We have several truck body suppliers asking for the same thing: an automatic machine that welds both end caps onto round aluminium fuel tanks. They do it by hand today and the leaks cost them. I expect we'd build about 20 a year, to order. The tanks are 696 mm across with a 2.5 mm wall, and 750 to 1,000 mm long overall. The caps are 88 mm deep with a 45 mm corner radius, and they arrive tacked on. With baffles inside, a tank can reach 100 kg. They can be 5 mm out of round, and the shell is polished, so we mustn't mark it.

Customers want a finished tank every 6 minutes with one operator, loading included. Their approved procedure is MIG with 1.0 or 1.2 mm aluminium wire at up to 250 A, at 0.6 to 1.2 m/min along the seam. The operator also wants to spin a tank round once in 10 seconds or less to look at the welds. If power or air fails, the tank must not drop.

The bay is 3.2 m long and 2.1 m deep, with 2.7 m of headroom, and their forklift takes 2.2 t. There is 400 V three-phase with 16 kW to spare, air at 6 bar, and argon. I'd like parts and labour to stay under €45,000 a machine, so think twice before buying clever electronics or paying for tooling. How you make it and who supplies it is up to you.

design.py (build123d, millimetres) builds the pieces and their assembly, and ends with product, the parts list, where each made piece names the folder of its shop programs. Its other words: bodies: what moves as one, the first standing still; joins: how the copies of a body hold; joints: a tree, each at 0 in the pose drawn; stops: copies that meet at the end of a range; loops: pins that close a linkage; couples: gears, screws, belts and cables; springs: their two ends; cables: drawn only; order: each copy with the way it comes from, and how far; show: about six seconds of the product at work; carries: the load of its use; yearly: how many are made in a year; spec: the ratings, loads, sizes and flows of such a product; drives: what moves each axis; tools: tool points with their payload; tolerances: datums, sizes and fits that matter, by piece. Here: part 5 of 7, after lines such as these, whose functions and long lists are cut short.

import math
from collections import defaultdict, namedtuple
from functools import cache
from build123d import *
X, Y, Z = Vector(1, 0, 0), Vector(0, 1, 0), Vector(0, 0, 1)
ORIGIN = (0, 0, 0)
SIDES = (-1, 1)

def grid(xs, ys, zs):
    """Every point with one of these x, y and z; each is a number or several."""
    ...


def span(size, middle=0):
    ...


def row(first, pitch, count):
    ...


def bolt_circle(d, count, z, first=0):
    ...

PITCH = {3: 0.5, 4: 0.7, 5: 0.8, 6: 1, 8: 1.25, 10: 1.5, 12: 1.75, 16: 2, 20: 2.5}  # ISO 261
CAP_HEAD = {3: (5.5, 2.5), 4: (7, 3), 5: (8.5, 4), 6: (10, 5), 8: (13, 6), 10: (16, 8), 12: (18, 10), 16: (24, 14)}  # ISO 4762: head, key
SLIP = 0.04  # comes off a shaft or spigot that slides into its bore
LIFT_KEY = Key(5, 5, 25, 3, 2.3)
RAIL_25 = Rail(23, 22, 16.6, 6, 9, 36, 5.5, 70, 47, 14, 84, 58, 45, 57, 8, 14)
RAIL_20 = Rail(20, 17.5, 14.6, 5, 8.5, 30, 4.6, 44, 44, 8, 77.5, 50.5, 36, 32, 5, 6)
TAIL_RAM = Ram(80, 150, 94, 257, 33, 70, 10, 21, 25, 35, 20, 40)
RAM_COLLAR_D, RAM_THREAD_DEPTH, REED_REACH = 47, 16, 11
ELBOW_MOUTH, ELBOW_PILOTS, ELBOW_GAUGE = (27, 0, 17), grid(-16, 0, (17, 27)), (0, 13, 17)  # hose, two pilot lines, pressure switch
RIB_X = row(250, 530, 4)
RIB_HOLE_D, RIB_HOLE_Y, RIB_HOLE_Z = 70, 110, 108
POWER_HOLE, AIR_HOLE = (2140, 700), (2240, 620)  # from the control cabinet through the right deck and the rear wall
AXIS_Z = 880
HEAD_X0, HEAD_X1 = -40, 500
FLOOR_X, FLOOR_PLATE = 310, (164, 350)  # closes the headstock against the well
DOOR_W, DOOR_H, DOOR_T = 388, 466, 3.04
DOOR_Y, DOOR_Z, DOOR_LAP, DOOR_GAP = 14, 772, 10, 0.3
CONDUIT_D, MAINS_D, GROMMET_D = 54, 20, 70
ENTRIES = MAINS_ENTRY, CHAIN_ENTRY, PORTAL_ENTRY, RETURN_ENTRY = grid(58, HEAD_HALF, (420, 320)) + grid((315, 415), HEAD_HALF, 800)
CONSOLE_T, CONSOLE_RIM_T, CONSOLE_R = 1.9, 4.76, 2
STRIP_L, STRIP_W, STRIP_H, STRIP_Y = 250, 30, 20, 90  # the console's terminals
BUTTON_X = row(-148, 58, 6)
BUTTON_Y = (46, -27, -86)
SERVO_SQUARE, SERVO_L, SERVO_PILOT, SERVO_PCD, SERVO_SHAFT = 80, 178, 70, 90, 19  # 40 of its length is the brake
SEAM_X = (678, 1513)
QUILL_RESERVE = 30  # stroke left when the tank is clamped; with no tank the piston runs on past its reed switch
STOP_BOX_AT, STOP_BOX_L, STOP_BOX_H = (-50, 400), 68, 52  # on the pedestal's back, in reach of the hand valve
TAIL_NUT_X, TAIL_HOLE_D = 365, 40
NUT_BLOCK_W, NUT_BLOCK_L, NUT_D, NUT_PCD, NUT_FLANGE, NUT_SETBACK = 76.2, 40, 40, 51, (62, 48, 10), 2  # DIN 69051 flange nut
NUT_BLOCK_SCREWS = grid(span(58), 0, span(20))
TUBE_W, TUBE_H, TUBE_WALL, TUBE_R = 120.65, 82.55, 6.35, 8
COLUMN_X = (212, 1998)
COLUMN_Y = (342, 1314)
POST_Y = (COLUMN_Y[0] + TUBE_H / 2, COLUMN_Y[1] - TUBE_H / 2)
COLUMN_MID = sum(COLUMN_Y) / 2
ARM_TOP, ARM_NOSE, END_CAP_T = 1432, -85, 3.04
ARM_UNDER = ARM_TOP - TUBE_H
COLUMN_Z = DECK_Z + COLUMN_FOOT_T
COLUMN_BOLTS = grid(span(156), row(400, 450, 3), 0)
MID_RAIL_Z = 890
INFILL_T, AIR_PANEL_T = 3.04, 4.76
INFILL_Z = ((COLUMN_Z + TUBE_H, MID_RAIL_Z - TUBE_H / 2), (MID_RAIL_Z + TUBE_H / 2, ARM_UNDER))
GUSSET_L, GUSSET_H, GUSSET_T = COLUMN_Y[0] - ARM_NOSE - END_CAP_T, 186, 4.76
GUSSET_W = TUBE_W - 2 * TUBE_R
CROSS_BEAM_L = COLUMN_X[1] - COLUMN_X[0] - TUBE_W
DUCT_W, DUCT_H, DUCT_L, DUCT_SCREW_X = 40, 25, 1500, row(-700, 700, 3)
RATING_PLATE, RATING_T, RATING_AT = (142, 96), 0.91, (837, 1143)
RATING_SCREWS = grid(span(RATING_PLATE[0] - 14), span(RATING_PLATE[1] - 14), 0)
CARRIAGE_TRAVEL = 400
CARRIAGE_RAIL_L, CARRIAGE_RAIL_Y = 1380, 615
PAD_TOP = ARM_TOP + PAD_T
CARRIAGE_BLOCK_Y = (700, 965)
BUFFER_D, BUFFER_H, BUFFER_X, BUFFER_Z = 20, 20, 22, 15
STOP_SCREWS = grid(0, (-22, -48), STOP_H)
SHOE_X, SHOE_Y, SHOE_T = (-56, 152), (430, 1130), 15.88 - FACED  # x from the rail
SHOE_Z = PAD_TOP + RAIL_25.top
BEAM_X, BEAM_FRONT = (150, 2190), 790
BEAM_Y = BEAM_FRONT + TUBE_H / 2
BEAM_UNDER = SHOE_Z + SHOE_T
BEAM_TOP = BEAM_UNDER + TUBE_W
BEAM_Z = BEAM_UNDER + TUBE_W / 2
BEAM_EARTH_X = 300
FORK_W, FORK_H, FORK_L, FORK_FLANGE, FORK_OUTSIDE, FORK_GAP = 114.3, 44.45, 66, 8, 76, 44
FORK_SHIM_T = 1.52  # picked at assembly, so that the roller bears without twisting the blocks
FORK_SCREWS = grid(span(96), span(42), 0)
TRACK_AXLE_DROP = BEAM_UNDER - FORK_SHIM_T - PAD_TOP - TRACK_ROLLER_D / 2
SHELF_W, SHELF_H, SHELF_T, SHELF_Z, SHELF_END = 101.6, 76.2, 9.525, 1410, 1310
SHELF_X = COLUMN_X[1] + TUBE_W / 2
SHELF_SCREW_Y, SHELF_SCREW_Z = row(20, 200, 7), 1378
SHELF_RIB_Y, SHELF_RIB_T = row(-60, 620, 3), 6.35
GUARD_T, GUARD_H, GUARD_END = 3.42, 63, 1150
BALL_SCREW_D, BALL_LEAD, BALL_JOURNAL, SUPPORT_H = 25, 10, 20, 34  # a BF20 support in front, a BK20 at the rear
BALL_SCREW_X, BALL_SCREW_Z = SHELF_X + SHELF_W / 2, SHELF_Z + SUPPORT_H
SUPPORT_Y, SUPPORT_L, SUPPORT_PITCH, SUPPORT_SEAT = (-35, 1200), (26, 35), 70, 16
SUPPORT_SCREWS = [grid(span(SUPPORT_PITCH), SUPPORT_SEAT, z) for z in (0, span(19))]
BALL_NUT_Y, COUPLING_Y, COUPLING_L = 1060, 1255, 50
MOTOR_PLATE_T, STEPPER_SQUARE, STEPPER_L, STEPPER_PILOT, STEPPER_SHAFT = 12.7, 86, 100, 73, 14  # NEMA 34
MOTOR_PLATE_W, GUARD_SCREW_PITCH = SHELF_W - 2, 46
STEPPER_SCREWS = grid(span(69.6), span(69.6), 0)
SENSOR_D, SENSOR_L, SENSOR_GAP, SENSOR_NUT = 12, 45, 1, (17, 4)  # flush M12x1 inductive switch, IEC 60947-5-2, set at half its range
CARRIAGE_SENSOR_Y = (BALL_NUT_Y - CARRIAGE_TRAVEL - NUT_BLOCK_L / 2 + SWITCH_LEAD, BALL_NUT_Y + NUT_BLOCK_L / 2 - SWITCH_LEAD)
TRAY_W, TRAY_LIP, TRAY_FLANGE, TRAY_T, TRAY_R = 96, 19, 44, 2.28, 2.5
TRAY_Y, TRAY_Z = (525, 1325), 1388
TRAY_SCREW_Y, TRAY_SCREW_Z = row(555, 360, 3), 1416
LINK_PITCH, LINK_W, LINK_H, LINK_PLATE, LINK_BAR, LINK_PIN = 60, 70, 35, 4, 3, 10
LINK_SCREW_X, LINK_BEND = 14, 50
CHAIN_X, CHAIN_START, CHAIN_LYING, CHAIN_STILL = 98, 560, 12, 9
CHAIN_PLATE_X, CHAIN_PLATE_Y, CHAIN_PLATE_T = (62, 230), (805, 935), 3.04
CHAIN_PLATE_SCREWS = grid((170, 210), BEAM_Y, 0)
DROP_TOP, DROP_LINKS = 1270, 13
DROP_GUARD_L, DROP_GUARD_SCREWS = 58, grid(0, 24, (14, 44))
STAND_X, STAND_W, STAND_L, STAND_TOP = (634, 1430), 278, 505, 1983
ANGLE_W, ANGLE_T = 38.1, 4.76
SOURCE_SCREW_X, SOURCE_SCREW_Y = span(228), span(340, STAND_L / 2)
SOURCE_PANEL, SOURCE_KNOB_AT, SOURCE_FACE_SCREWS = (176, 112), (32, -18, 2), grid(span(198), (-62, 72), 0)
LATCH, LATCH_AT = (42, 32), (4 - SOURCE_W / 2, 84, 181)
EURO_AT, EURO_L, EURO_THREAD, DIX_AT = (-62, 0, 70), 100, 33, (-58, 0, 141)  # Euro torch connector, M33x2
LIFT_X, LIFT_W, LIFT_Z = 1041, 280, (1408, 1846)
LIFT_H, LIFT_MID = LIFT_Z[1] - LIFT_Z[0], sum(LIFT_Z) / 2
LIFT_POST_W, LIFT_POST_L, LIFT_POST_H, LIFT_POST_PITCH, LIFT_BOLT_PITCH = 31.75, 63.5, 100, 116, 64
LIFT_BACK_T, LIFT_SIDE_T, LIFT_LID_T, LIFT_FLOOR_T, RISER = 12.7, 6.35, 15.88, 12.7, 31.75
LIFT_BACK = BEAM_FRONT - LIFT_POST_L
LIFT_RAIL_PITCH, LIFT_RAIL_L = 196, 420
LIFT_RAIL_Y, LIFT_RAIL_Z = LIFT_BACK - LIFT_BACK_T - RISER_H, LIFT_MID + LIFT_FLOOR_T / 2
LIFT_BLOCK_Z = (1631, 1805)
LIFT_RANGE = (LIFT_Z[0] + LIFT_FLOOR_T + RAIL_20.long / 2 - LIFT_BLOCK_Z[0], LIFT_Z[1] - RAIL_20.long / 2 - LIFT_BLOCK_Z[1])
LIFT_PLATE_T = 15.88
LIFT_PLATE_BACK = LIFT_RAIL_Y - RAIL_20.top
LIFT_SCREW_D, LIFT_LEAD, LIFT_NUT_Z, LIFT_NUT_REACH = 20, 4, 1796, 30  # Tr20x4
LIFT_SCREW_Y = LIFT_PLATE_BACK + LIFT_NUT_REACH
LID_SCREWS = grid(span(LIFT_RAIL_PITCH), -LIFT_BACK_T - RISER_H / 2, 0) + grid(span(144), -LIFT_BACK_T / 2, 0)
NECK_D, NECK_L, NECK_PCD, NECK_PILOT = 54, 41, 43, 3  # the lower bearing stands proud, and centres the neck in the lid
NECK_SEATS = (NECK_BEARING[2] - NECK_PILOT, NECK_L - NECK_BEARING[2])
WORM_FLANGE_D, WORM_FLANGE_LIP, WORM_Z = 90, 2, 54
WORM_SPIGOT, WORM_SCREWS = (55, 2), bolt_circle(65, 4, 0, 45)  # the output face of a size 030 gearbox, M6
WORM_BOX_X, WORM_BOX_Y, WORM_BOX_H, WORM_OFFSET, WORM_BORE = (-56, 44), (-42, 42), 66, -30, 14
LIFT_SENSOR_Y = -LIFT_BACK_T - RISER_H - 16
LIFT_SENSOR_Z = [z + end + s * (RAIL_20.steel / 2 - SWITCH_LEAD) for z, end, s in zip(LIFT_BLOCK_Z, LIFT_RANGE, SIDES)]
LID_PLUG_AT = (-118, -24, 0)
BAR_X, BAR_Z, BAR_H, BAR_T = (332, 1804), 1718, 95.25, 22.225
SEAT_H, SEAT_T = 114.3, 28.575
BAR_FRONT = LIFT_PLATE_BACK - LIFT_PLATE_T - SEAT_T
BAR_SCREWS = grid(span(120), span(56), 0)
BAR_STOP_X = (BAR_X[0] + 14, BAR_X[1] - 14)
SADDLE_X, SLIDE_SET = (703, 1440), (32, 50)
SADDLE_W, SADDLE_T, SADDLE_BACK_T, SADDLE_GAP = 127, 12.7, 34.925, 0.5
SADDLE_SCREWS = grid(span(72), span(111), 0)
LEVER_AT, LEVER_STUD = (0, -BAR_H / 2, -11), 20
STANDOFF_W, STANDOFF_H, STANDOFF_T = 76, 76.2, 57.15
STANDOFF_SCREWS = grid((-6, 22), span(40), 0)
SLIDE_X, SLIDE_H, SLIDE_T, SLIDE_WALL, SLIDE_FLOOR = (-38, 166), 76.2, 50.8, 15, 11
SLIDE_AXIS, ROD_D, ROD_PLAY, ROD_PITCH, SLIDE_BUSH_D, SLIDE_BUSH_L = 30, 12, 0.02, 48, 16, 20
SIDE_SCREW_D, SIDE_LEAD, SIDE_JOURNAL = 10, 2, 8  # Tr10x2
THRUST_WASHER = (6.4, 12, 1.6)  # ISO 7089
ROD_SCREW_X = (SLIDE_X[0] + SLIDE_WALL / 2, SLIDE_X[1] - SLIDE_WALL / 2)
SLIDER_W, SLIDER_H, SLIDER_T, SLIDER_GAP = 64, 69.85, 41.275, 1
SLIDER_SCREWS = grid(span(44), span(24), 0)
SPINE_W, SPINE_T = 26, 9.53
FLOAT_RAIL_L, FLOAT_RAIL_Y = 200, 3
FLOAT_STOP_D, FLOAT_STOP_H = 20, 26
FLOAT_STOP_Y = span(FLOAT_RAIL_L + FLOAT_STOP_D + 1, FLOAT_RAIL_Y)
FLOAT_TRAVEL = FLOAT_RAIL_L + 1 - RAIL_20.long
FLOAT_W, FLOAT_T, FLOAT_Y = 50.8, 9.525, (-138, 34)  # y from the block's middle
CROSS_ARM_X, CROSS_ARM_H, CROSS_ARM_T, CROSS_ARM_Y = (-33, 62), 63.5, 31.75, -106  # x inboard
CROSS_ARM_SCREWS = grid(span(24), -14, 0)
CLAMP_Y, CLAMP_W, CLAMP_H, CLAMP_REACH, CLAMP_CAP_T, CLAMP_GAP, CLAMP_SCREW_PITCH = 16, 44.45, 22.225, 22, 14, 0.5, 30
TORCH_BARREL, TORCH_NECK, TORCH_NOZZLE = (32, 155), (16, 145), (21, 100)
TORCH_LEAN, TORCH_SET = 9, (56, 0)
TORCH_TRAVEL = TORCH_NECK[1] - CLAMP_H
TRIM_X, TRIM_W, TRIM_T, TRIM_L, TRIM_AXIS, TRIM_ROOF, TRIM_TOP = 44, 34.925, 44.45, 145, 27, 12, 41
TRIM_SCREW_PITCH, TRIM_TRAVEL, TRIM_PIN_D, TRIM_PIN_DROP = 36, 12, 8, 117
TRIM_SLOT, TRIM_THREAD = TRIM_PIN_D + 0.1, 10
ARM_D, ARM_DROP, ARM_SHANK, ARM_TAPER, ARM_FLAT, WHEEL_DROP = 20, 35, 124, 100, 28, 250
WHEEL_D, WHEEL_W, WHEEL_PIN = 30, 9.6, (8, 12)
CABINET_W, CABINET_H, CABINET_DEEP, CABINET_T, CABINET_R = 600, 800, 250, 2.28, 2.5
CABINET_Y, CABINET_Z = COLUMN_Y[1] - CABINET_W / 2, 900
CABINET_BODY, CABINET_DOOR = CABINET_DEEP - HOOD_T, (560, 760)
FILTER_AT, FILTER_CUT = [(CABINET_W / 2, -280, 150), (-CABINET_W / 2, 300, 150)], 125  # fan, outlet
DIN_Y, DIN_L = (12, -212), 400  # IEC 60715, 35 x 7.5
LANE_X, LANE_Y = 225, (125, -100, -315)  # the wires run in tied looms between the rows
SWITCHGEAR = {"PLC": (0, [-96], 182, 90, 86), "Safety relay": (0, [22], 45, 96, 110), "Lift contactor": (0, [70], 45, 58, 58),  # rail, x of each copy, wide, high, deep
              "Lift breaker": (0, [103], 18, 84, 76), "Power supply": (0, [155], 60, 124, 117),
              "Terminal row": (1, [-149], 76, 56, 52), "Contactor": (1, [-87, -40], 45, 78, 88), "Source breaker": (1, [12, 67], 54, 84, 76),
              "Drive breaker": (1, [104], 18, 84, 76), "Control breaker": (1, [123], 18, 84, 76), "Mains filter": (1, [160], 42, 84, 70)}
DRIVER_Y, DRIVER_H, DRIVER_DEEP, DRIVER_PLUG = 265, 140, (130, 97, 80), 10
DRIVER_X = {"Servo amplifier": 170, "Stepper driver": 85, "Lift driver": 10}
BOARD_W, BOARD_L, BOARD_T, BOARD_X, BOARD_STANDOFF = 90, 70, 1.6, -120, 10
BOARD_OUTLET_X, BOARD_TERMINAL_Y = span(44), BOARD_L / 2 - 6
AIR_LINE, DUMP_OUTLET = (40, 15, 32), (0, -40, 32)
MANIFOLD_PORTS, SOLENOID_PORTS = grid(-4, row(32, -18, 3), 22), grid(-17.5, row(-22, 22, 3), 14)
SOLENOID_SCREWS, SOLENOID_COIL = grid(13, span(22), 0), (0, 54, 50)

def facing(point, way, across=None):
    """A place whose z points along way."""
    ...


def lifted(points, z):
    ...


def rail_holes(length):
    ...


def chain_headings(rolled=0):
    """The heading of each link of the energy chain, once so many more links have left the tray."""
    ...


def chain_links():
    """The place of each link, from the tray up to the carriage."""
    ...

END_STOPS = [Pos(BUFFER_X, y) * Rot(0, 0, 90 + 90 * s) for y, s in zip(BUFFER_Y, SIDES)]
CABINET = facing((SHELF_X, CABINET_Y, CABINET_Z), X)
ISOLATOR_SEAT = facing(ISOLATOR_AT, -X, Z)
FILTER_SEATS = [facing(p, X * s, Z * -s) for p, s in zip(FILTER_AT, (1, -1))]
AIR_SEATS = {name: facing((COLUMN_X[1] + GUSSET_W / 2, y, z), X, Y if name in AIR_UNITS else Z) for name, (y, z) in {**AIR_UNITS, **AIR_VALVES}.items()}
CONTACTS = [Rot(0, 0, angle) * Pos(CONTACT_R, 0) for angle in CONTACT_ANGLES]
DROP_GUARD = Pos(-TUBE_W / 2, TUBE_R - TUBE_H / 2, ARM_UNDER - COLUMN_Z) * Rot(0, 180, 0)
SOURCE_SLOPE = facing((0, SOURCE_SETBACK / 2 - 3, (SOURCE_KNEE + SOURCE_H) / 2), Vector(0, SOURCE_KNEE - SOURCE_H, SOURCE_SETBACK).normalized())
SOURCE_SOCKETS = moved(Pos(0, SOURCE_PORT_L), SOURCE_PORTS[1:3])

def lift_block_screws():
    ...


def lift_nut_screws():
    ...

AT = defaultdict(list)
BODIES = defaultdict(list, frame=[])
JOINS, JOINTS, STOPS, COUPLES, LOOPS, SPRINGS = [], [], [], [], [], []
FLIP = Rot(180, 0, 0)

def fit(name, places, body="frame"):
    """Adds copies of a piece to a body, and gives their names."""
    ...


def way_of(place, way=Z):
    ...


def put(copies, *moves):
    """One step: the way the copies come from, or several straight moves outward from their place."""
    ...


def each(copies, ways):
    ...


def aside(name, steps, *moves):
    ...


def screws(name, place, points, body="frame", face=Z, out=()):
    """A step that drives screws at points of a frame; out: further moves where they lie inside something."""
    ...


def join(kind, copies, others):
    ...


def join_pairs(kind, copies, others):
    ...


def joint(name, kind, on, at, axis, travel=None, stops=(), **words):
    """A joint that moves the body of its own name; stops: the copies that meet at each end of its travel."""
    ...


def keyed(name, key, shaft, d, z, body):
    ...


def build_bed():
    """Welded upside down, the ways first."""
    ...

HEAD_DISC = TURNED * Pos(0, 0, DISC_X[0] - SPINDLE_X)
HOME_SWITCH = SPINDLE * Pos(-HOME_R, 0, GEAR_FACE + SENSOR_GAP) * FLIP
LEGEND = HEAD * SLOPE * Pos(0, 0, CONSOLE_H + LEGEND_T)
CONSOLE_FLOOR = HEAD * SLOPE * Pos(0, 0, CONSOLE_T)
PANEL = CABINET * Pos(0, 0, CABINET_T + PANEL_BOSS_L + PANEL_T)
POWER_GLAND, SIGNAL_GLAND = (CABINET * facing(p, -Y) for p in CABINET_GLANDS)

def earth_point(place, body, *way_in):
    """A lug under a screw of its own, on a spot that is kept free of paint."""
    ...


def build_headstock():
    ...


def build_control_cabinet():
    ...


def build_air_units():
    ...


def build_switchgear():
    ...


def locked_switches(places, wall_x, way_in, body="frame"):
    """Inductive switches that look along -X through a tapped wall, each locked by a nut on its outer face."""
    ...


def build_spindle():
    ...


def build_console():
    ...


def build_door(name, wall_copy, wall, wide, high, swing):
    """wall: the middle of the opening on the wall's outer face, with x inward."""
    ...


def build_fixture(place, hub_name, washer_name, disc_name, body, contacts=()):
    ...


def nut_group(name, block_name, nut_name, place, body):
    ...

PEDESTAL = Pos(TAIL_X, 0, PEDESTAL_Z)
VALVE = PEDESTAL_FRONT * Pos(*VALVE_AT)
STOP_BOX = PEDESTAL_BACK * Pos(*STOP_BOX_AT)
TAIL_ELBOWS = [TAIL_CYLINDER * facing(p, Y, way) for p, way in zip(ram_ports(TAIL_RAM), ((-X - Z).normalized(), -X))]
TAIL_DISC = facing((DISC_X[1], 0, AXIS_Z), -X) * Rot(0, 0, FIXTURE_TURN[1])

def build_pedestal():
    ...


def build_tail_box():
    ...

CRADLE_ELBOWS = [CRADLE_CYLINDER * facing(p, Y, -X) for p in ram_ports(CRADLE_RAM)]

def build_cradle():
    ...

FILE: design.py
def build_side_frame(side):
    x, out = COLUMN_X[side], SIDES[side]
    foot = fit("Column foot", Pos(x, COLUMN_MID, COLUMN_Z))
    posts = fit(("Chain post", "Column post")[side], Pos(x, POST_Y[0], COLUMN_Z)) + fit(("Column post", "Cabinet post")[side], Pos(x, POST_Y[1], COLUMN_Z))
    rails = fit("Column rail", Pos(x, COLUMN_MID, COLUMN_Z + TUBE_H / 2)) + fit(("Column rail", "Cabinet rail")[side], Pos(x, COLUMN_MID, MID_RAIL_Z))
    arm = fit(("Left arm", "Right arm")[side], Pos(x, 0, ARM_TOP))
    pad = fit(("Roller track", "Rail pad")[side], Pos(x, 0, ARM_TOP))
    caps = fit("Arm cap", [facing((x, y + END_CAP_T, ARM_TOP - TUBE_H / 2), -Y) for y in (ARM_NOSE, COLUMN_Y[1] - END_CAP_T)])
    cheeks = fit("Gusset cheek", [Pos(at, COLUMN_Y[0], ARM_UNDER) for at in span(GUSSET_W - GUSSET_T, x)])
    strap = fit("Gusset strap", Pos(x, COLUMN_Y[0] - GUSSET_L, ARM_UNDER - 6) * Rot(-math.degrees(math.atan2(GUSSET_H, GUSSET_L)), 0, 0))
    lower, upper = (x + out * (GUSSET_W - thick) / 2 for thick in (INFILL_T, (INFILL_T, AIR_PANEL_T)[side]))
    infills = fit("Lower infill", Pos(lower, COLUMN_MID, INFILL_Z[0][0])) + fit(("Rating infill", "Upper infill")[side], Pos(upper, COLUMN_MID, INFILL_Z[1][0]))
    join("weld", foot + rails + arm + infills, posts)
    join("weld", caps + cheeks + pad, arm)
    join("weld", cheeks, posts[:1] + strap)
    weldment = [put(foot), put(posts, Z * 100), put(rails, X * 200), put(arm, Z * 100), *each(caps, (-Y * 50, Y * 50)), *each(cheeks, (-X * 100, X * 100)), put(strap, Vector(0, -200, -200)),
                put(infills, X * (100 * out)), put(pad, Z * 100)]
    return aside(("left side frame", "right side frame")[side], weldment, Y * 1500) + [screws("Hex bolt M12x40", Pos(x, 0, COLUMN_Z), COLUMN_BOLTS)]


CROSS_BEAM = Pos(sum(COLUMN_X) / 2, POST_Y[1] - END_CAP_T, ARM_TOP - TUBE_H / 2 - TUBE_R)
STEPPER = facing((BALL_SCREW_X, SHELF_END + MOTOR_PLATE_T, BALL_SCREW_Z), -Y, -X)
CARRIAGE_SWITCHES = [facing((BALL_SCREW_X + NUT_BLOCK_W / 2 + SENSOR_GAP, y, BALL_SCREW_Z), -X) for y in CARRIAGE_SENSOR_Y]


def build_portal():
    steps = build_side_frame(0) + build_side_frame(1)
    beam, under = fit("Cross beam", CROSS_BEAM), CROSS_BEAM * Pos(0, 0, -TUBE_H / 2)
    gussets = fit("Corner gusset", [under * Rot(0, 0, a) * Pos(-CROSS_BEAM_L / 2, 0) for a in (0, 180)])
    join("weld", ["Left arm-1", "Right arm-1"] + gussets, beam)
    join_pairs("weld", gussets, ["Column post-1", "Cabinet post-1"])
    rating = facing((COLUMN_X[0] - GUSSET_W / 2, *RATING_AT), -X)
    steps += [put(beam, Z * 200), put(gussets, Y * 200), put(fit("Cable duct", under), -Z * 100), screws("Cap screw M5x10", under, grid(DUCT_SCREW_X, 0, -2), face=-Z),
              put(fit("Rating plate", rating), -X * 100), screws("Button screw M3x5", rating, lifted(RATING_SCREWS, RATING_T))]
    return steps


def rail_screws(name, rail, length, place, body):
    return screws(name, place, grid(rail_holes(length), 0, rail.height - rail.sink), body)


def build_carriage_drive():
    shelf_at, rail_at = Pos(SHELF_X, 0, SHELF_Z), Pos(COLUMN_X[1], CARRIAGE_RAIL_Y, PAD_TOP) * Rot(0, 0, 90)
    shelf, ribs = fit("Screw shelf", shelf_at), fit("Shelf rib", [shelf_at * Pos(0, y) for y in SHELF_RIB_Y])
    guard, plate = fit("Screw guard", shelf_at * Pos(SHELF_W, 0)), fit("Motor plate", STEPPER * Pos(0, 0, MOTOR_PLATE_T))
    join("weld", ribs + guard + plate, shelf)
    steps = aside("screw shelf", [put(shelf), put(ribs, X * 150), put(guard, X * 50), put(plate, Y * 50)], X * 200)
    blocks = fit("Carriage block", [Pos(COLUMN_X[1], y, PAD_TOP) * Rot(0, 0, 90) for y in CARRIAGE_BLOCK_Y], "carriage")
    stops = [Pos(COLUMN_X[1], 0, PAD_TOP) * at for at in END_STOPS]
    buffers = fit("Buffer", [at * facing((0, 0, BUFFER_Z), Y) for at in stops])
    steps += [screws("Cap screw M6x16", Pos(SHELF_X, 0), grid(SHELF_T, SHELF_SCREW_Y, SHELF_SCREW_Z), face=X), put(fit("Carriage rail", rail_at), Z * 100),
              rail_screws("Cap screw M6x25", RAIL_25, CARRIAGE_RAIL_L, rail_at, "frame"), put(blocks, Y * 800)]
    for name, at, buffer in zip(("front stop", "rear stop"), stops, buffers):
        steps += aside(name, [put(fit("Stop block", at)), put([buffer], way_of(at, Y) * 50)], Z * 100) + [screws("Cap screw M6x35", at, STOP_SCREWS)]

    seats = [facing((BALL_SCREW_X, y, BALL_SCREW_Z), -Y) for y in SUPPORT_Y]
    along = [facing((BALL_SCREW_X, y, BALL_SCREW_Z), Y, Z) for y in (SUPPORT_Y[0], SUPPORT_Y[1] + SUPPORT_L[1] / 2, COUPLING_Y)]
    lead = fit("Ball screw", along[0], "ball screw")
    spindle = [put(lead), nut_group("ball nut", "Ball nut block", "Ball nut", facing((BALL_SCREW_X, BALL_NUT_Y, BALL_SCREW_Z), -Y), "carriage"), put(["@ball nut"], Y * 400)]
    for name, seat, length, s in zip(("Front support", "Rear support"), seats, SUPPORT_L, SIDES):
        spindle.append(put(fit(name, seat) + fit(name + " ring", seat * Pos(0, 0, -length / 2), "ball screw"), Y * (150 * s)))
    join("press", ["Front support ring-1"], lead)  # a push fit behind the unit's own circlip
    spindle += [put(fit("Ball screw nut", along[1], "ball screw"), Y * 150), put(fit("Coupling", along[2], "ball screw"), Y * 100)]
    steps += aside("ball screw set", spindle, Z * 200) + [screws("Cap screw M8x60", seat, holes, face=Y) for seat, holes in zip(seats, SUPPORT_SCREWS)]
    steps += [put(fit("Stepper stator", STEPPER) + fit("Stepper rotor", STEPPER, "ball screw"), Y * 100), screws("Cap screw M6x20", STEPPER, lifted(STEPPER_SCREWS, -10), face=-Z),
              screws("Set screw M6x10", along[2], [(18.5, 0, 9), (STEPPER_SHAFT / 2 + 10, 0, COUPLING_L - 9)], "ball screw", X),
              *locked_switches(CARRIAGE_SWITCHES, shelf_at.position.X + SHELF_W + GUARD_T, 100)]
    hood = Pos(BALL_SCREW_X, SHELF_END + MOTOR_PLATE_T, BALL_SCREW_Z + MOTOR_PLATE_W / 2)
    steps += [put(fit("Coupling guard", hood), Z * 150), screws("Cap screw M5x10", hood, grid(span(GUARD_SCREW_PITCH), -MOTOR_PLATE_T / 2, CONSOLE_T))]
    joint("carriage", "slide", "frame", (COLUMN_X[1], BEAM_Y, SHOE_Z), Y, (-CARRIAGE_TRAVEL, 0), [list(pair) for pair in zip(blocks, buffers)])
    joint("ball screw", "hinge", "frame", seats[1].position, Y)
    COUPLES.append({"follows": "ball screw", "drive": "carriage", "ratio": -360 / BALL_LEAD, "between": lead + ["Ball nut-1"], "unit": True})
    return steps


def build_carriage():
    body = "carriage"
    shoe_at, fork_at = Pos(COLUMN_X[1], BEAM_Y, SHOE_Z), Pos(COLUMN_X[0], BEAM_Y, BEAM_UNDER - FORK_SHIM_T)
    beam, shoe = fit("Carriage beam", Pos(BEAM_X[0], BEAM_Y, BEAM_Z), body), fit("Carriage shoe", shoe_at, body)
    caps = fit("Beam cap", [facing((x, BEAM_Y, BEAM_Z), X, Z) for x in (BEAM_X[0], BEAM_X[1] - END_CAP_T)], body)
    posts = fit("Lift post", [Pos(x, LIFT_BACK, BEAM_Z) for x in span(LIFT_POST_PITCH, LIFT_X)], body)
    bearers = fit("Stand bearer", [Pos(x, BEAM_Y + TUBE_H, BEAM_TOP - TUBE_H / 2) for x in STAND_X], body)
    join("weld", shoe + caps + posts + bearers, beam)
    weldment = [put(beam), put(shoe, -Z * 100), *each(caps, (-X * 50, X * 50)), put(posts, -Y * 100), put(bearers, Y * 100)]
    for k, x in enumerate(STAND_X):
        left, right = span(STAND_W, x)
        corners = lambda deep: [Pos(*p) * Rot(0, 0, 90 * n) for n, p in enumerate(((left, BEAM_FRONT), (right, BEAM_FRONT), (right, BEAM_FRONT + deep), (left, BEAM_FRONT + deep)))]
        legs = fit("Stand leg", [Pos(0, 0, BEAM_TOP) * at for at in corners(2 * TUBE_H)], body)
        tops = [Pos(0, 0, STAND_TOP) * at * Rot(-90, 0, 0) for at in corners(STAND_L)]
        sides, ends = fit("Stand side", tops[::2], body), fit("Stand end", tops[1::2], body)
        join("weld", sides, ends)
        join_pairs("weld", legs, sides + sides[::-1])
        join_pairs("weld", legs, beam * 2 + [bearers[k]] * 2)
        weldment += [put(legs, Z * 100), put(sides, Z * 100), put(ends, Z * 100)]

    axle = fork_at * facing((0, 0, -TRACK_AXLE_DROP), X)
    roller = fit("Track roller", axle * Pos(0, 0, (1 - FORK_GAP) / 2), "track roller")
    bushes = fit("Guide bush", [axle * Pos(0, 0, z) for z in ((1 - FORK_GAP) / 2, (FORK_GAP - 1) / 2 - SLIDE_BUSH_L)], "track roller")
    join("press", bushes, roller)
    weldment += [put(fit("Fork shim", fork_at, body), -Z * 100), put(fit("Roller fork", fork_at, body), -Z * 100), screws("Cap screw M6x16", fork_at, lifted(FORK_SCREWS, -FORK_FLANGE), body, -Z),
                 *aside("bushed roller", [put(roller), *each(bushes, (-X * 50, X * 50))], -Z * 100), put(fit("Track axle", axle * Pos(0, 0, -FORK_GAP / 2), body), X * 120)]
    joint("track roller", "hinge", body, axle.position, X)
    COUPLES.append({"follows": "track roller", "drive": body, "friction": True, "between": roller + ["Roller track-1"]})
    steps = aside("carriage weldment", weldment + earth_point(facing((BEAM_EARTH_X, BEAM_Y + TUBE_H / 2, BEAM_Z), Y, -Z), body), Z * 200)
    steps += [screws("Cap screw M8x25", shoe_at, grid(span(RAIL_25.across), span(RAIL_25.along, y - BEAM_Y), SHOE_T), body) for y in CARRIAGE_BLOCK_Y]
    return steps + [screws("Cap screw M8x30", Pos(BALL_SCREW_X, BALL_NUT_Y, BEAM_UNDER), [(x, z, 0) for x, _, z in NUT_BLOCK_SCREWS], body)]


LINKS = chain_links()
MOVING_LINKS = range(CHAIN_STILL, len(LINKS) - 1)
LINK_BODIES = ["frame"] * CHAIN_STILL + [f"link {k + 1}" for k in MOVING_LINKS] + ["carriage"]
DROP = [facing((COLUMN_X[0] - (TUBE_W + LINK_H) / 2, POST_Y[0], z), -X) for z in row(DROP_TOP, -LINK_PITCH, DROP_LINKS)]


def chain_bends(rolled=0):
    headings = chain_headings(rolled)
    return {LINK_BODIES[k]: headings[k] - headings[k - 1] for k in MOVING_LINKS}


def build_chains():
    tray, plate = Pos(COLUMN_X[0] - TUBE_W / 2, 0), Pos(0, 0, BEAM_TOP)
    guard = Pos(COLUMN_X[0], POST_Y[0], COLUMN_Z) * DROP_GUARD
    foot = [(-LINK_SCREW_X, LINK_PITCH / 2, LINK_BAR - LINK_H / 2)]

    def bolted(link, sheet, body):
        return [screws("Cap screw M5x14", link, foot, body), put(fit("Chain nut", link * Pos(foot[0]) * Pos(0, 0, -LINK_BAR - sheet) * FLIP, body), -Z * 40)]

    for k, bent in zip(MOVING_LINKS, chain_bends().values()):
        joint(LINK_BODIES[k], "hinge", LINK_BODIES[k - 1], LINKS[k].position, X, (-bent, LINK_BEND - bent), limp=True)
    LOOPS.append({"between": LINK_BODIES[-2:], "at": list(LINKS[-1].position), "axis": list(X)})
    return [put(fit("Chain tray", tray * Pos(0, TRAY_Y[0], TRAY_Z)), -X * 100), screws("Cap screw M6x10", tray, grid(-TRAY_T, TRAY_SCREW_Y, TRAY_SCREW_Z), face=-X),
            put(fit("Chain plate", plate * Pos(CHAIN_X, BEAM_Y), "carriage"), Z * 100), screws("Cap screw M6x10", plate, lifted(CHAIN_PLATE_SCREWS, CHAIN_PLATE_T), "carriage"),
            *[{"put": fit("Chain link", at, body), "in_place": "opened"} for at, body in zip(LINKS, LINK_BODIES)],  # each link's cheeks spring over the last one's pins
            *bolted(LINKS[0], TRAY_T, "frame"), *bolted(LINKS[1], TRAY_T, "frame"), *bolted(LINKS[-1] * Rot(0, 180, 0), CHAIN_PLATE_T, "carriage"),
            *[{"put": fit("Drop chain link", at), "in_place": "opened"} for at in DROP], screws("Cap screw M5x10", DROP[0], foot), screws("Cap screw M5x10", DROP[-1], foot),
            put(fit("Drop guard", guard), -X * 100), screws("Cap screw M5x10", guard * Pos(ANGLE_T, 0), DROP_GUARD_SCREWS, face=X)]


LID = Pos(LIFT_X, LIFT_BACK, LIFT_Z[1])
NECK = Pos(LIFT_X, LIFT_SCREW_Y, LIFT_Z[1] + LIFT_LID_T)
LIFT_MOTOR = NECK * facing((WORM_OFFSET, WORM_BOX_Y[1] + 10, WORM_Z + WORM_BOX_H / 2), Y)
LIFT_SWITCHES = [facing((LIFT_X + (LIFT_RAIL_PITCH + RAIL_20.wide) / 2 + SENSOR_GAP, LIFT_BACK + LIFT_SENSOR_Y, z), -X) for z in LIFT_SENSOR_Z]
LID_PLUG = LID * Pos(LID_PLUG_AT) * Pos(0, 0, LIFT_LID_T)


def build_lift():
    body, middle = "carriage", Pos(LIFT_X, LIFT_BACK, LIFT_MID)
    back, floor = fit("Lift back", middle, body), fit("Lift floor", Pos(LIFT_X, LIFT_BACK, LIFT_Z[0]), body)
    risers = fit("Rail riser", [Pos(x, LIFT_RAIL_Y, LIFT_RAIL_Z) for x in span(LIFT_RAIL_PITCH, LIFT_X)], body)
    sides = [fit(name, middle * Pos(x, 0), body)[0] for name, x in zip(("Lift side", "Lift switch side"), span(LIFT_W - LIFT_SIDE_T))]
    bush = fit("Guide bush", Pos(LIFT_X, LIFT_SCREW_Y, LIFT_Z[0]), body)
    join("weld", risers + floor + sides, back)
    join("press", bush, floor)
    rails = [facing((x, LIFT_RAIL_Y, LIFT_RAIL_Z), -Y, Z) for x in span(LIFT_RAIL_PITCH, LIFT_X)]
    blocks = fit("Lift block", [at * Pos(z - LIFT_RAIL_Z, 0) for at in rails for z in LIFT_BLOCK_Z], "lift")
    housing = [put(back), put(risers, -Y * 100), put(floor, -Z * 100), *each(sides, (-X * 100, X * 100)), put(bush, -Z * 50), put(fit("Lift rail", rails, body), -Y * 100),
               *[rail_screws("Cap screw M5x16", RAIL_20, LIFT_RAIL_L, at, body) for at in rails], put(blocks, Z * 400)]
    steps = aside("lift housing", housing, -Y * 200) + [screws("Cap screw M12x30", Pos(LIFT_X, LIFT_BACK - LIFT_BACK_T, BEAM_Z), grid(span(LIFT_POST_PITCH), 0, span(LIFT_BOLT_PITCH)), body, -Y)]

    lead, box = fit("Lift screw", NECK, "lift screw"), NECK * Pos(0, 0, WORM_Z)
    bearings = [fit("Neck bearing inner", NECK * Pos(0, 0, z), "lift screw") + fit("Neck bearing outer", NECK * Pos(0, 0, z), body) for z in (-NECK_PILOT, NECK_SEATS[1])]
    join("press", [pair[0] for pair in bearings], lead)
    gearbox = [put(fit("Worm box", box, body) + fit("Worm output", box, "lift screw") + fit("Lift motor", LIFT_MOTOR, body)), put(fit("Gearbox flange", NECK, body), -Z * 100),
               screws("Cap screw M6x25", NECK, lifted(WORM_SCREWS, NECK_L - WORM_FLANGE_LIP), body, -Z)]
    drive = [put(lead), put(fit("Lift lid", LID, body), Z * 200), put(bearings[0], Z * 200), put(fit("Neck spacer", NECK * Pos(0, 0, NECK_SEATS[0]), "lift screw"), Z * 200),
             put(fit("Bearing neck", NECK, body), Z * 200), put(bearings[1], Z * 200), put(fit("Neck nut", NECK * Pos(0, 0, NECK_L), "lift screw"), Z * 200),
             keyed("Lift key", LIFT_KEY, NECK, WORM_BORE, WORM_Z + WORM_BOX_H / 2, "lift screw"), *aside("flanged gearbox", gearbox, Z * 200),
             screws("Cap screw M5x55", NECK, bolt_circle(NECK_PCD, 4, 9 - LIFT_LID_T, 45), body, -Z),
             nut_group("lift nut", "Lift nut block", "Lift nut", facing((LIFT_X, LIFT_SCREW_Y, LIFT_NUT_Z), -Z), "lift"), put(["@lift nut"], -Z * 500)]
    steps += aside("lift drive", drive, Z * 600) + [screws("Cap screw M6x20", LID, lifted(LID_SCREWS, LIFT_LID_T - 7), body), put(fit("Lid plug", LID_PLUG, body), Z * 100),
                                                    *locked_switches(LIFT_SWITCHES, LIFT_X + LIFT_W / 2, 100, body)]

    face = facing((LIFT_X, LIFT_PLATE_BACK - LIFT_PLATE_T, BAR_Z), -Y)
    bar = face * Pos(0, 0, SEAT_T - BAR_T)
    slide = [put(fit("Lift plate", face, "lift")), put(fit("Bar seat", face, "lift"), -Y * 100), put(fit("Torch bar", bar, "lift"), -Y * 100),
             screws("Cap screw M8x25", face, lifted(BAR_SCREWS, 9 - LIFT_PLATE_T), "lift", -Z), screws("Cap screw M8x10", bar, grid([x - LIFT_X for x in BAR_STOP_X], 0, 0), "lift", -Z)]
    steps += aside("lift slide", slide, -Y * 200) + [screws("Cap screw M5x16", face, lifted(lift_block_screws(), -5.2), "lift"), screws("Cap screw M8x20", face, lifted(lift_nut_screws(), -9), "lift")]
    joint("lift", "slide", body, (LIFT_X, LIFT_SCREW_Y, LIFT_NUT_Z), Z, LIFT_RANGE, ([blocks[0], floor[0]], [blocks[1], "Lift lid-1"]))
    joint("lift screw", "hinge", body, NECK.position, Z)
    COUPLES.append({"follows": "lift screw", "drive": "lift", "ratio": -360 / LIFT_LEAD, "between": lead + ["Lift nut-1"], "unit": True})
    return steps


TORCH_AXIS = Z.rotate(Axis.X, -TORCH_LEAN)
HANDS = ("left", "right")


def knob(name, place, body):
    return [put(fit(name, place, body), way_of(place) * 60), screws("Set screw M4x6", place, [((SIDE_JOURNAL - SLIP) / 2 + 6, 0, 6)], body, X)]

def build_side_slide(side):
    """Saddle and twin-rod slide; gives the steps and the face of the float's spine."""
    saddle, slide, turning = (f"{HANDS[side]} {name}" for name in ("saddle", "side slide", "side screw"))
    seat = facing((SADDLE_X[side], BAR_FRONT, BAR_Z), -Y)
    base = seat * Pos(0, 0, SADDLE_T + STANDOFF_T)
    end, middle = base * facing((SLIDE_X[0], 0, SLIDE_AXIS), X), base * Pos(SLIDE_SET[side], 0, SLIDE_AXIS)
    frame, slider = fit("Slide frame", base, saddle), fit("Slider", middle, slide)
    bushes = [fit("Guide bush", [middle * facing((s * SLIDER_W / 2, y, 0), X * -s) for y in span(ROD_PITCH)], slide) for s in SIDES]
    nut, lead = fit("Side nut", middle * facing((SLIDER_W / 2, 0, 0), -X), slide), fit("Side screw", end, turning)
    rods, back = fit("Guide rod", [end * Pos(y, 0) for y in span(ROD_PITCH)], saddle), fit("Saddle back", seat * Pos(0, 0, -SADDLE_GAP), saddle)
    join("press", bushes[0] + bushes[1] + nut, slider)
    thrust = end * Pos(0, 0, -0.1) * FLIP
    unit = [put(fit("Saddle plate", seat, saddle)), put(fit("Saddle block", seat * Pos(0, 0, SADDLE_T), saddle), -Y * 100), put(frame, -Y * 100),
            screws("Sunk screw M8x80", base, lifted(STANDOFF_SCREWS, SLIDE_FLOOR), saddle),
            *aside(f"{HANDS[side]} slider", [put(slider), put(bushes[0], -X * 50), put(bushes[1] + nut, X * 50)], -Y * 100), put(rods, X * 250), put(lead, X * 250),
            *[screws("Set screw M5x8", base, grid(ROD_SCREW_X, s * ((ROD_PITCH + ROD_D - ROD_PLAY) / 2 + 8), SLIDE_AXIS), saddle, Y * s) for s in SIDES],
            put(fit("Thrust washer", thrust, turning), -X * 50), put(fit("Thrust nut", thrust * Pos(0, 0, THRUST_WASHER[2]), turning), -X * 50),  # the nut sets the end play
            *knob("Side knob", end * Pos(0, 0, SLIDE_X[1] - SLIDE_X[0] + 2), turning)]
    steps = [put(back, Y * 60), *aside(f"{HANDS[side]} slide unit", unit, -Y * 200), screws("Cap screw M8x25", seat, lifted(SADDLE_SCREWS, SADDLE_T), saddle),
             put(fit("Clamp lever", seat * Pos(0, 0, -SADDLE_GAP) * facing(LEVER_AT, -Y, X * -SIDES[side]), saddle), -Z * 30, -Y * 100)]

    out = SIDES[side]
    ends = {LIFT_X + out * (LIFT_W + SADDLE_W) / 2 - SADDLE_X[side]: "Bar seat-1", BAR_STOP_X[side] - out * (CAP_HEAD[8][0] + SADDLE_W) / 2 - SADDLE_X[side]: f"Cap screw M8x10-{side + 1}"}
    joint(saddle, "slide", "lift", seat.position, X, sorted(ends), [back + [ends[at]] for at in sorted(ends)], holds_by=back + ["Torch bar-1"])
    joint(slide, "slide", saddle, middle.position, X, [x - s * (SLIDE_WALL + SLIDER_W / 2) - SLIDE_SET[side] for x, s in zip(SLIDE_X, SIDES)], (slider + frame,) * 2)
    joint(turning, "hinge", saddle, end.position, X)
    COUPLES.append({"follows": turning, "drive": slide, "ratio": -360 / SIDE_LEAD, "between": lead + nut, "unit": True})
    return steps, base * Pos(SLIDE_SET[side], 0, SLIDE_FLOOR + SLIDER_GAP + SLIDER_T + SPINE_T)


def build_follower(side, top):
    floating, trim, turning, rolling = (f"{HANDS[side]} {name}" for name in ("float", "trim", "trim screw", "wheel"))
    axle = top * facing((0, 0, -WHEEL_DROP), X)
    body, lead, arm = fit("Trim body", top, floating), fit("Trim screw", top, turning), fit("Follower arm", top * Pos(0, 0, -ARM_DROP), trim)
    key = fit("Trim pin", top * facing((0, 4, -TRIM_PIN_DROP), -Y), trim)
    join("press", key, arm)
    joint(trim, "slide", floating, top.position, Z, span(2 * TRIM_TRAVEL), (key + body,) * 2)
    joint(turning, "hinge", floating, top.position, Z, span(2 * TRIM_TRAVEL * 360 / PITCH[TRIM_THREAD]))
    joint(rolling, "hinge", trim, axle.position, X)
    COUPLES.append({"follows": trim, "drive": turning, "ratio": -PITCH[TRIM_THREAD] / 360, "between": arm + lead})
    hub = axle * Pos(0, 0, (WHEEL_PIN[1] - WHEEL_W) / 2)
    wheel, bushes = fit("Follower wheel", hub, rolling), fit("Wheel bush", [hub * FLIP, hub * Pos(0, 0, WHEEL_W)], rolling)
    join("press", bushes, wheel)
    steps = [put(body), put(lead, -Z * 200), *knob("Trim knob", top * Pos(0, 0, 0.2), turning), put(arm, -Z * 200), put(key, -Y * 50),
             *aside(f"{HANDS[side]} bushed wheel", [put(wheel), *each(bushes, (-X * 20, X * 20))], X * 50), put(fit("Wheel pin", axle, trim), X * 50)]
    return aside(f"{HANDS[side]} follower", steps, -Y * 100)


def build_head(side):
    slide, floating, torch = (f"{HANDS[side]} {name}" for name in ("side slide", "float", "torch"))
    steps, spine = build_side_slide(side)
    out = X * SIDES[side]
    rail, runner = spine * Pos(0, FLOAT_RAIL_Y) * Rot(0, 0, 90), spine * Pos(0, FLOAT_RAIL_Y - FLOAT_TRAVEL / 2)
    plate = runner * Pos(0, 0, RAIL_20.top + FLOAT_T)
    arm = plate * Pos(0, CROSS_ARM_Y, CROSS_ARM_T / 2)
    runner_block = fit("Float block", runner * Rot(0, 0, 90), floating)
    stops = fit("Float stop", [spine * Pos(0, y) for y in FLOAT_STOP_Y], slide)
    steps += [put(fit("Float spine", spine, slide), -Y * 100), screws("Sunk screw M5x20", spine, SLIDER_SCREWS, slide), put(fit("Float rail", rail, slide), -Y * 100),
              rail_screws("Cap screw M5x16", RAIL_20, FLOAT_RAIL_L, rail, slide), put(runner_block, -Z * 150), put(stops, -Y * 100),
              screws("Sunk screw M8x35", spine, grid(0, FLOAT_STOP_Y, FLOAT_STOP_H), slide)]
    joint(floating, "slide", slide, runner.position, Z, (0, FLOAT_TRAVEL), [runner_block + [stop] for stop in stops], holds_by="load")

    pivot = arm.position + out * (CLAMP_REACH - CROSS_ARM_X[0]) + Z * CLAMP_Y
    clamp = facing(pivot, out, TORCH_AXIS.cross(out))
    holder = fit("Torch clamp", clamp, floating)
    hanger = [put(fit("Float plate", plate, floating)), put(fit("Cross arm", arm * Rot(0, 180 * side, 0), floating), -Y * 100),
              screws("Cap screw M8x40", arm, lifted(CROSS_ARM_SCREWS, CROSS_ARM_T / 2), floating),
              *build_follower(side, Pos(arm.position - out * TRIM_X + Vector(0, -CROSS_ARM_T / 2 - TRIM_AXIS, TRIM_TOP))),
              screws("Cap screw M6x40", arm, grid(-SIDES[side] * TRIM_X, span(TRIM_SCREW_PITCH), -CROSS_ARM_T / 2), floating, -Z),
              put(holder, out * 60), screws("Cap screw M6x20", clamp, [(0, 0, -15)], floating)]
    shoulder = facing(pivot + TORCH_AXIS * (CLAMP_H / 2 + TORCH_SET[side]), TORCH_AXIS)
    gun = fit("Torch barrel", shoulder, torch) + fit("Torch neck", shoulder * FLIP, torch) + fit("Torch nozzle", shoulder * Pos(0, 0, -TORCH_NECK[1]), torch)
    joint(torch, "slide", floating, pivot, TORCH_AXIS, (-TORCH_SET[side], TORCH_TRAVEL - TORCH_SET[side]), (gun[:1] + holder, gun[2:] + holder), holds_by=holder + gun[1:2])
    return steps + [*aside(f"{HANDS[side]} hanger", hanger, -Y * 100), screws("Cap screw M5x10", plate, grid(span(RAIL_20.across), span(RAIL_20.along), -5), floating), put(gun, out * 60),
                    put(fit("Torch cap", clamp * Rot(0, 180, 0), floating), out * 60), screws("Cap screw M5x30", clamp, grid(span(CLAMP_SCREW_PITCH), 0, CLAMP_CAP_T), floating)]


SOURCES = [Pos(x, BEAM_FRONT, STAND_TOP) for x in STAND_X]


def build_source(at):
    body, panel = "carriage", at * SOURCE_SLOPE * Pos(0, 0, -7)
    unit = fit("Source case", at, body) + fit("Source front", at, body) + fit("Source panel", panel, body)
    fittings = fit("Source latch", at * facing(LATCH_AT, -X), body) + fit("Source socket", at * facing(DIX_AT, -Y), body) + fit("Source knob", panel * Pos(SOURCE_KNOB_AT), body)
    join_pairs("press", fittings, unit)  # panel, latch, socket and knob come fitted to the source
    join("glue", unit[2:], unit[1:2])
    plugs = [fit(name, at * facing(socket, Y), body)[0] for name, socket in zip(("Work plug", "Remote plug"), SOURCE_SOCKETS)]
    return [put(unit[:2], Z * 200), put(unit[2:], way_of(panel) * 50), screws("Cap screw M6x16", at, grid(SOURCE_SCREW_X, SOURCE_SCREW_Y, -ANGLE_T), body, -Z), *each(fittings, (-X * 50, -Y * 50, way_of(panel) * 50)),
            put(fit("Euro plug", at * Pos(0, -12) * facing(EURO_AT, -Y), body), -Y * 100), put(plugs, Y * 100)]


def build_tank():
    """The work goes in with the quill drawn back."""
    seams = [facing((x, 0, AXIS_Z), X) for x in SEAM_X]
    tank = fit("Tank shell", seams[0], "spindle") + fit("Tank cap", [seams[0] * FLIP, seams[1]], "spindle")
    opening = TAIL_RAM.stroke - QUILL_RESERVE
    return [{**put(tank, X * opening / 2, Z * 100, -Y * 1200), "aside": {copy: [opening, 0, 0] for copy in BODIES["quill"] + BODIES["tail disc"]}}]


ORDER = (build_bed() + build_portal() + build_headstock() + build_spindle() + build_console() + build_door("Door", "Door wall-1", Pos(HEAD_X0, DOOR_Y, DOOR_Z), DOOR_W, DOOR_H, 178)
         + build_pedestal() + build_tail_box() + build_cradle() + build_fixture(HEAD_DISC, "Head hub", "Large end washer", "Head disc", "spindle", CONTACTS)
         + build_fixture(TAIL_DISC, "Tail hub", "Small end washer", "Fixture disc", "tail disc")
         + build_carriage_drive() + build_carriage() + build_chains() + build_lift() + build_head(0) + build_head(1) + build_source(SOURCES[0]) + build_source(SOURCES[1])
         + build_air_units() + build_control_cabinet() + build_switchgear()
         + build_door("Cabinet door", "Cabinet front-1", Pos(SHELF_X + CABINET_DEEP, CABINET_Y, CABINET_Z) * Rot(0, 0, 180), *CABINET_DOOR, 208)
         + build_tank())


# ================================================================ cables and hoses
CABLES = []
DARK, GREY, WHITE, ORANGE, AIR, EARTHING = "black rubber", "#a9b0b6 plastic", "#d6dade plastic", "#d8701c plastic", "#1c1e20 plastic", "#8fb52a plastic"


def cable(d, finish, *legs, bend=3.2):
    """Runs straight from corner to corner, with bends of so many diameters; a leg is a body and its corners."""
    bodies, points = zip(*[(body, Vector(p)) for body, *corners in legs for p in corners])
    ways = [(b - a).normalized() for a, b in zip(points, points[1:])]
    cuts = [0] + [bend * d * math.tan(math.radians(u.get_angle(w) / 2)) for u, w in zip(ways, ways[1:])] + [0]
    room = [min(1, (b - a).length / (m + n + 1e-6)) for a, b, m, n in zip(points, points[1:], cuts, cuts[1:])]
    marks = [(bodies[0], points[0], ways[0])]
    for k in range(1, len(ways)):
        cut = cuts[k] * min(room[k - 1:k + 1])
        marks += [(bodies[k], points[k] - ways[k - 1] * cut, ways[k - 1]), (bodies[k], points[k] + ways[k] * cut, ways[k])]
    marks.append((bodies[-1], points[-1], ways[-1]))
    marks = [mark for mark, after in zip(marks, marks[1:]) if (after[1] - mark[1]).length > 1] + marks[-1:]
    CABLES.append({"d": d, "finish": finish, "through": [[body, list(p), list(way)] for body, p, way in marks]})


def on(place, *points):
    return [(place * Pos(p)).position for p in points]


def beside(corners, offset):
    """The way that runs parallel to corners, and starts so far from their first."""
    corners = [Vector(p) for p in corners]
    ways = [(b - a).normalized() for a, b in zip(corners, corners[1:])]
    points = [corners[0] + offset]
    for corner, way, onward in zip(corners[1:], ways, ways[1:] + ways[-1:]):
        points.append(points[-1] + way * ((corner - points[-1]).dot(way + onward) / way.dot(way + onward)))
    return points


def terminal(name, along=0, side=1, copy=0):
    """The corners from a terminal to the loom in the lane beside it, about the backplate; side: the upper or lower row."""
    shift = 4 * (len(CABLES) % 3 - 1)
    if name in SWITCHGEAR:
        rail, xs, _, high, _ = SWITCHGEAR[name]
        return grid(xs[copy] + along, (DIN_Y[rail] + side * high / 2, LANE_Y[rail + (side < 0)] + shift), 16 + 4 * (len(CABLES) // 3 % 3))
    if name in DRIVER_X:
        return grid(DRIVER_X[name], (DRIVER_Y - DRIVER_H / 2 - DRIVER_PLUG, LANE_Y[0] + shift), along)
    x, y = BOARD_X + along, DRIVER_Y + side * BOARD_TERMINAL_Y
    return [(x, y, BOARD_STANDOFF + BOARD_T), (x, y, 55), (x, LANE_Y[0] + shift, 55)]


def loom(corners, y, side):
    """Goes on, down one side of the backplate, to the lane at y."""
    _, lane, z = corners[-1]
    return corners + (grid(side * LANE_X, (lane, y), z) if abs(lane - y) > 20 else [])


def lead_out(start, way):
    """From a terminal to the first corner of a way that leaves through the cabinet's floor."""
    inside = on(PANEL, *terminal(*start))
    return [*inside, Vector(way[0].X, way[0].Y, inside[-1].Z), *way[1:]]


def power_way(offset, top=340):
    """From the control cabinet through the right deck, the well and the headstock's floor."""
    x, y, z = POWER_GLAND.position
    return beside([(x, y, z), (x, y, 415), *grid(*POWER_HOLE, (290, RIB_HOLE_Z)), *grid((POWER_HOLE[0], FLOOR_X), RIB_HOLE_Y, RIB_HOLE_Z), (FLOOR_X, RIB_HOLE_Y, top)], Vector(offset))


def lug(k):
    return on(AT["Earth lug"][k], (0, 20, 3.5), (0, 60, 3.5))


def wire_switchgear():
    for d, start, end in (
            (12, ("Contactor", -14, -1), ("Contactor", 14, -1, 1)), (12, ("Contactor", -14, 1, 1), ("Source breaker", 14)), (12, ("Contactor", 0, 1, 1), ("Source breaker", 0, 1, 1)),
            (5, ("Contactor", 14, 1, 1), ("Drive breaker",)), (5, ("Contactor", 14), ("Control breaker",)),
            (4, ("Drive breaker", 0, -1), ("Mains filter", -14, -1)), (4, ("Control breaker", 0, -1), ("Power supply", -7, -1)),
            (6, ("Terminal row", 14, -1), ("Mains filter", 0, -1)), (6, ("Terminal row", 28), ("Power supply", 7, -1)),  # neutral and earth
            (6, ("Mains filter", 14), ("Servo amplifier", 16)), (6, ("Mains filter", -14), ("Stepper driver", 16)),
            (5, ("Power supply", -21), ("Safety relay", 14)), (5, ("Power supply", -7), ("PLC", 84)), (4, ("PLC", 28, -1), ("Safety relay", -14, -1)),
            (6, ("Power supply", 21), ("Lift breaker",)), (6, ("Lift breaker", 0, -1), ("Lift contactor", -14, -1)), (6, ("Lift contactor", 14), ("Lift driver", 16)),
            (4, ("Safety relay", -7, -1), ("Contactor", -14)), (4, ("Safety relay", 7, -1), ("Contactor", 7, 1, 1)),  # coils and mirror contacts
            (4, ("Safety relay", 14, -1), ("Lift contactor", 14, -1)), (4, ("Safety relay", 7), ("Servo amplifier", 36)),
            (5, ("PLC", 70), ("Servo amplifier", 56)), (5, ("PLC", 56), ("Stepper driver", 36)), (5, ("PLC", 42), ("Lift driver", 36)), (5, ("PLC", 28), ("Trigger board", 0, -1))):
        start, end = terminal(*start), terminal(*end)
        cable(d, DARK, ("frame", *on(PANEL, *loom(start, end[-1][1], 1), *end[::-1])))
    x, y, z = MAINS_ENTRY
    cable(MAINS_D, DARK, ("frame", *lead_out(("Terminal row", -24), power_way((0, 14), z)), (x, RIB_HOLE_Y, z), MAINS_ENTRY))
    cable(CONDUIT_D, "#5c6066 plastic", ("frame", MAINS_ENTRY, (x, y + 130, z), (20, 700, 262), (-250, 680, 260), (-425, 640, CONDUIT_D / 2), (-620, 560, CONDUIT_D / 2)))
    for dx, end in zip(span(13), (("Terminal row", 14), ("Contactor",))):
        neck, end = on(CABINET * ISOLATOR_SEAT, (dx, 0, 0), (dx, 0, -90)), on(PANEL, *terminal(*end))
        cable(12, DARK, ("frame", *neck, (neck[1].X, neck[1].Y, end[1].Z), *end[::-1]))
    fan = on(CABINET * FILTER_SEATS[0], (0, FILTER_CUT / 2 + 60, -30), (0, FILTER_CUT / 2, -30))
    cable(4, DARK, ("frame", *on(PANEL, *terminal("Power supply", 7), (LANE_X, LANE_Y[0], 60)), *fan))
    cable(6, EARTHING, ("frame", *lug(4), *on(PANEL, *terminal("Terminal row", -28, -1))[::-1]))
    cable(6, EARTHING, ("frame", *lead_out(("Terminal row", 0, -1), power_way((-17, 12))), *on(AT["Earth lug"][0], (100, 90, 30)), *lug(0)[::-1]))
    cable(5, EARTHING, ("frame", *lug(1), (HEAD_X0 + 200, -210, 400)), ("door", (HEAD_X0 + 70, -120, 470), *lug(2)[::-1]), bend=12)  # slack for the doors' swing
    strap = on(AT["Earth lug"][6], (0, 20, 3.5), (0, 44, 3.5), (0, 44, 60))
    cable(5, EARTHING, ("frame", *lug(5), *on(PANEL, (30, -350, 60), (30, -150, 160))), ("cabinet door", *strap[::-1]))


def wire_console():
    def to_strip(x):
        return on(CONSOLE_FLOOR, *grid(x, (STRIP_Y - 40, STRIP_Y - STRIP_W / 2), STRIP_H / 2))

    for k, (x, y, _) in enumerate(grid(BUTTON_X, BUTTON_Y, 0)[:-1]):
        cable(3, "#2a4f9c plastic", ("frame", *on(LEGEND, (x, y, -52), (x, y, -66), (x, y - 26, -70)), *to_strip(9 * (k + 4 * (k > 8)) - 94.5)))
    # the common of the switches, and that of the lamps, looped from block to block
    blocks = [(x, y + 12) for k, y in enumerate(BUTTON_Y) for x in BUTTON_X[::(-1) ** k]]
    for side, finish, looped in zip(SIDES, (DARK, "#b02a22 plastic"), (blocks[1::-1], blocks[2:-1])):
        x, y = looped[0]
        cable(3, finish, ("frame", *on(LEGEND, (x, y, -52), (x, y, -66), (x, y - 40, -70)), *to_strip(side * 103.5)))
        for a, b in zip(looped, looped[1:]):
            cable(3, finish, ("frame", *on(LEGEND, (*a, -52), (*a, -68), (*b, -68), (*b, -52))))
    cable(4, DARK, ("frame", *on(HOME_SWITCH, (0, 0, -SENSOR_L), (0, 0, -SENSOR_L - 20)), *on(CONSOLE_FLOOR, *grid(-13, 0, (-60, STRIP_H / 2))), to_strip(-13)[1]))
    socket = on(AT["Servo stator"][0], *grid(0, (SERVO_SQUARE / 2 + 70, SERVO_SQUARE / 2 + 14), 58 - SERVO_L))
    cable(9, ORANGE, ("frame", *lead_out(("Servo amplifier", 106), power_way((0, -1), 480)), *socket))


def wire_air_units():
    regulator, dump, manifold, clamp, cradle = AIR_SEATS.values()
    inlet, *outlets = (on(manifold * Pos(p), (0, 0, 20), (0, 0, 80)) for p in MANIFOLD_PORTS[::-1])
    cable(10, AIR, ("frame", *on(regulator, AIR_LINE), *on(dump, (-AIR_LINE[0], *AIR_LINE[1:]))))
    cable(10, AIR, ("frame", *on(dump * Pos(DUMP_OUTLET), ORIGIN, (0, -34, 0), (0, -14, 110)), inlet[1] + X * 40, inlet[0]))
    for valve, outlet in zip((cradle, clamp), outlets):
        cable(10, AIR, ("frame", *outlet, *on(valve * Pos(SOLENOID_PORTS[0]), (-60, 0, 88), (-60, 0, 0), (-20, 0, 0))))
    x, y, z = SIGNAL_GLAND.position
    for k, (start, seat, point) in enumerate(((("Safety relay", 0, -1), dump, SOLENOID_COIL), (("PLC", 84, -1), manifold, (0, -30, 55)),
                                              (("PLC", 77, -1), clamp, SOLENOID_COIL), (("PLC", 70, -1), cradle, SOLENOID_COIL), (("PLC", 63, -1), cradle * Rot(0, 0, 180), SOLENOID_COIL))):
        end, out = on(seat * Pos(point), ORIGIN, (0, 0, 40))
        cable(4, DARK, ("frame", *lead_out(start, [Vector(p) for p in grid(x + 5 * k - 10, y - 14, (z, 420))]), (out.X, out.Y, 420), out, end))
    for a, b in (TAIL_ELBOWS, TAIL_ELBOWS[::-1], CRADLE_ELBOWS, CRADLE_ELBOWS[::-1]):  # each hose's pressure opens the other port's check valve
        tapped, pilot = (on(at * Pos(p), ORIGIN, (-36, 0, 0)) for at, p in zip((a, b), ELBOW_PILOTS))
        cable(4, AIR, ("tailstock" if a in TAIL_ELBOWS else "frame", *tapped, *pilot[::-1]))


def wire_well():
    """Air and switches of cradle and tailstock, through the right deck and the rear wall."""
    hole = PEDESTAL * Pos(TAIL_NUT_X, -RIB_HOLE_Y)
    down = grid(*AIR_HOLE, (400, 290, RIB_HOLE_Z))
    to_cradle = down + grid((AIR_HOLE[0], RIB_X[2] - 30), -RIB_HOLE_Y, RIB_HOLE_Z)
    x, y, _ = hole.position
    # a loop across the last bay pays out as the tailstock is moved
    to_tail = down + [(AIR_HOLE[0], 240, RIB_HOLE_Z), (2000, 170, 155), (2000, -40, 155), (x, y, 155), hole.position]

    def hose(valve, port, way):
        mouth, bend, clear = on(AIR_SEATS[valve] * Pos(SOLENOID_PORTS[port]), (-20, 0, 0), (-60, 0, 0), (-150, 0, 20))
        return [mouth, bend, clear, (clear.X, clear.Y, 480), *way[1:]]

    def lead(start, way, offset):
        x, y, z = SIGNAL_GLAND.position + Vector(offset)
        return lead_out(start, [Vector(x, y, z), Vector(x, y, 420), *beside(way, Vector(offset))[1:]])

    for port, elbow, offset in zip((1, 2), CRADLE_ELBOWS, grid(-8, (-17, -6), 0)):
        cable(10, AIR, ("frame", *hose("Solenoid valve", port, beside(to_cradle, Vector(offset))), *on(elbow * Pos(ELBOW_MOUTH), (45, 0, 0), ORIGIN)))
    supply = hose("Clamp valve", 1, beside(to_tail, Vector(4, -6)))
    cable(10, AIR, ("frame", *supply[:-2]), ("tailstock", *supply[-2:]))
    cable(10, AIR, ("tailstock", supply[-1], supply[-1] + Z * 50, *on(hole, (70, -80, 12), (120, -115, -8), (250, -138, 50), (265, -146, 160), (120, -128, 290), (-80, -96, 400)),
                    *on(VALVE, (85, 0, 21), (52, 0, 21))), bend=30)
    for k, reed in enumerate(AT["Reed switch"][2:]):
        cable(3, DARK, ("frame", *lead(("PLC", 7 * k - 84, -1), to_cradle, (4 * k - 16, 4)), *on(reed, (REED_REACH + 60, 0, 0), (REED_REACH, 0, 0))))
    behind = [on(PEDESTAL, (450, y, 45), (310, y, 545)) for y in row(80, 5, 3)]
    for d, start, offset, end in (
            *[(3, ("PLC", 7 * k - 70, -1), (4 * k - 8, 3), behind[k] + on(reed, (REED_REACH + 22 + 5 * k, 0, 0), (REED_REACH, 0, 0))) for k, reed in enumerate(AT["Reed switch"][:2])],
            (4, ("PLC", -56, -1), (1, 4), behind[2] + on(AT["Clamp switch"][0], (0, 0, 60), (0, 0, 30))),
            (5, ("Safety relay", -14), (7, 4), on(STOP_BOX, *grid(0, (-360, -STOP_BOX_L / 2), STOP_BOX_H / 2)))):
        way = lead(start, to_tail, offset)
        cable(d, DARK, ("frame", *way[:-2]), ("tailstock", way[-2], way[-1] + Z * 30, *end))
    for side, elbow, loop in zip((1, -1), TAIL_ELBOWS, ([(2170, -184, 712), (2300, -165, 745), (2350, -110, 812)], [(2190, -196, 712), (2310, -175, 750), (2420, -130, 805)])):
        cable(10, AIR, ("tailstock", *on(VALVE, (20, 44 * side, 21), (70, 44 * side, 21)), *loop, *on(elbow * Pos(ELBOW_MOUTH), (58, 0, 0), ORIGIN)), bend=15)
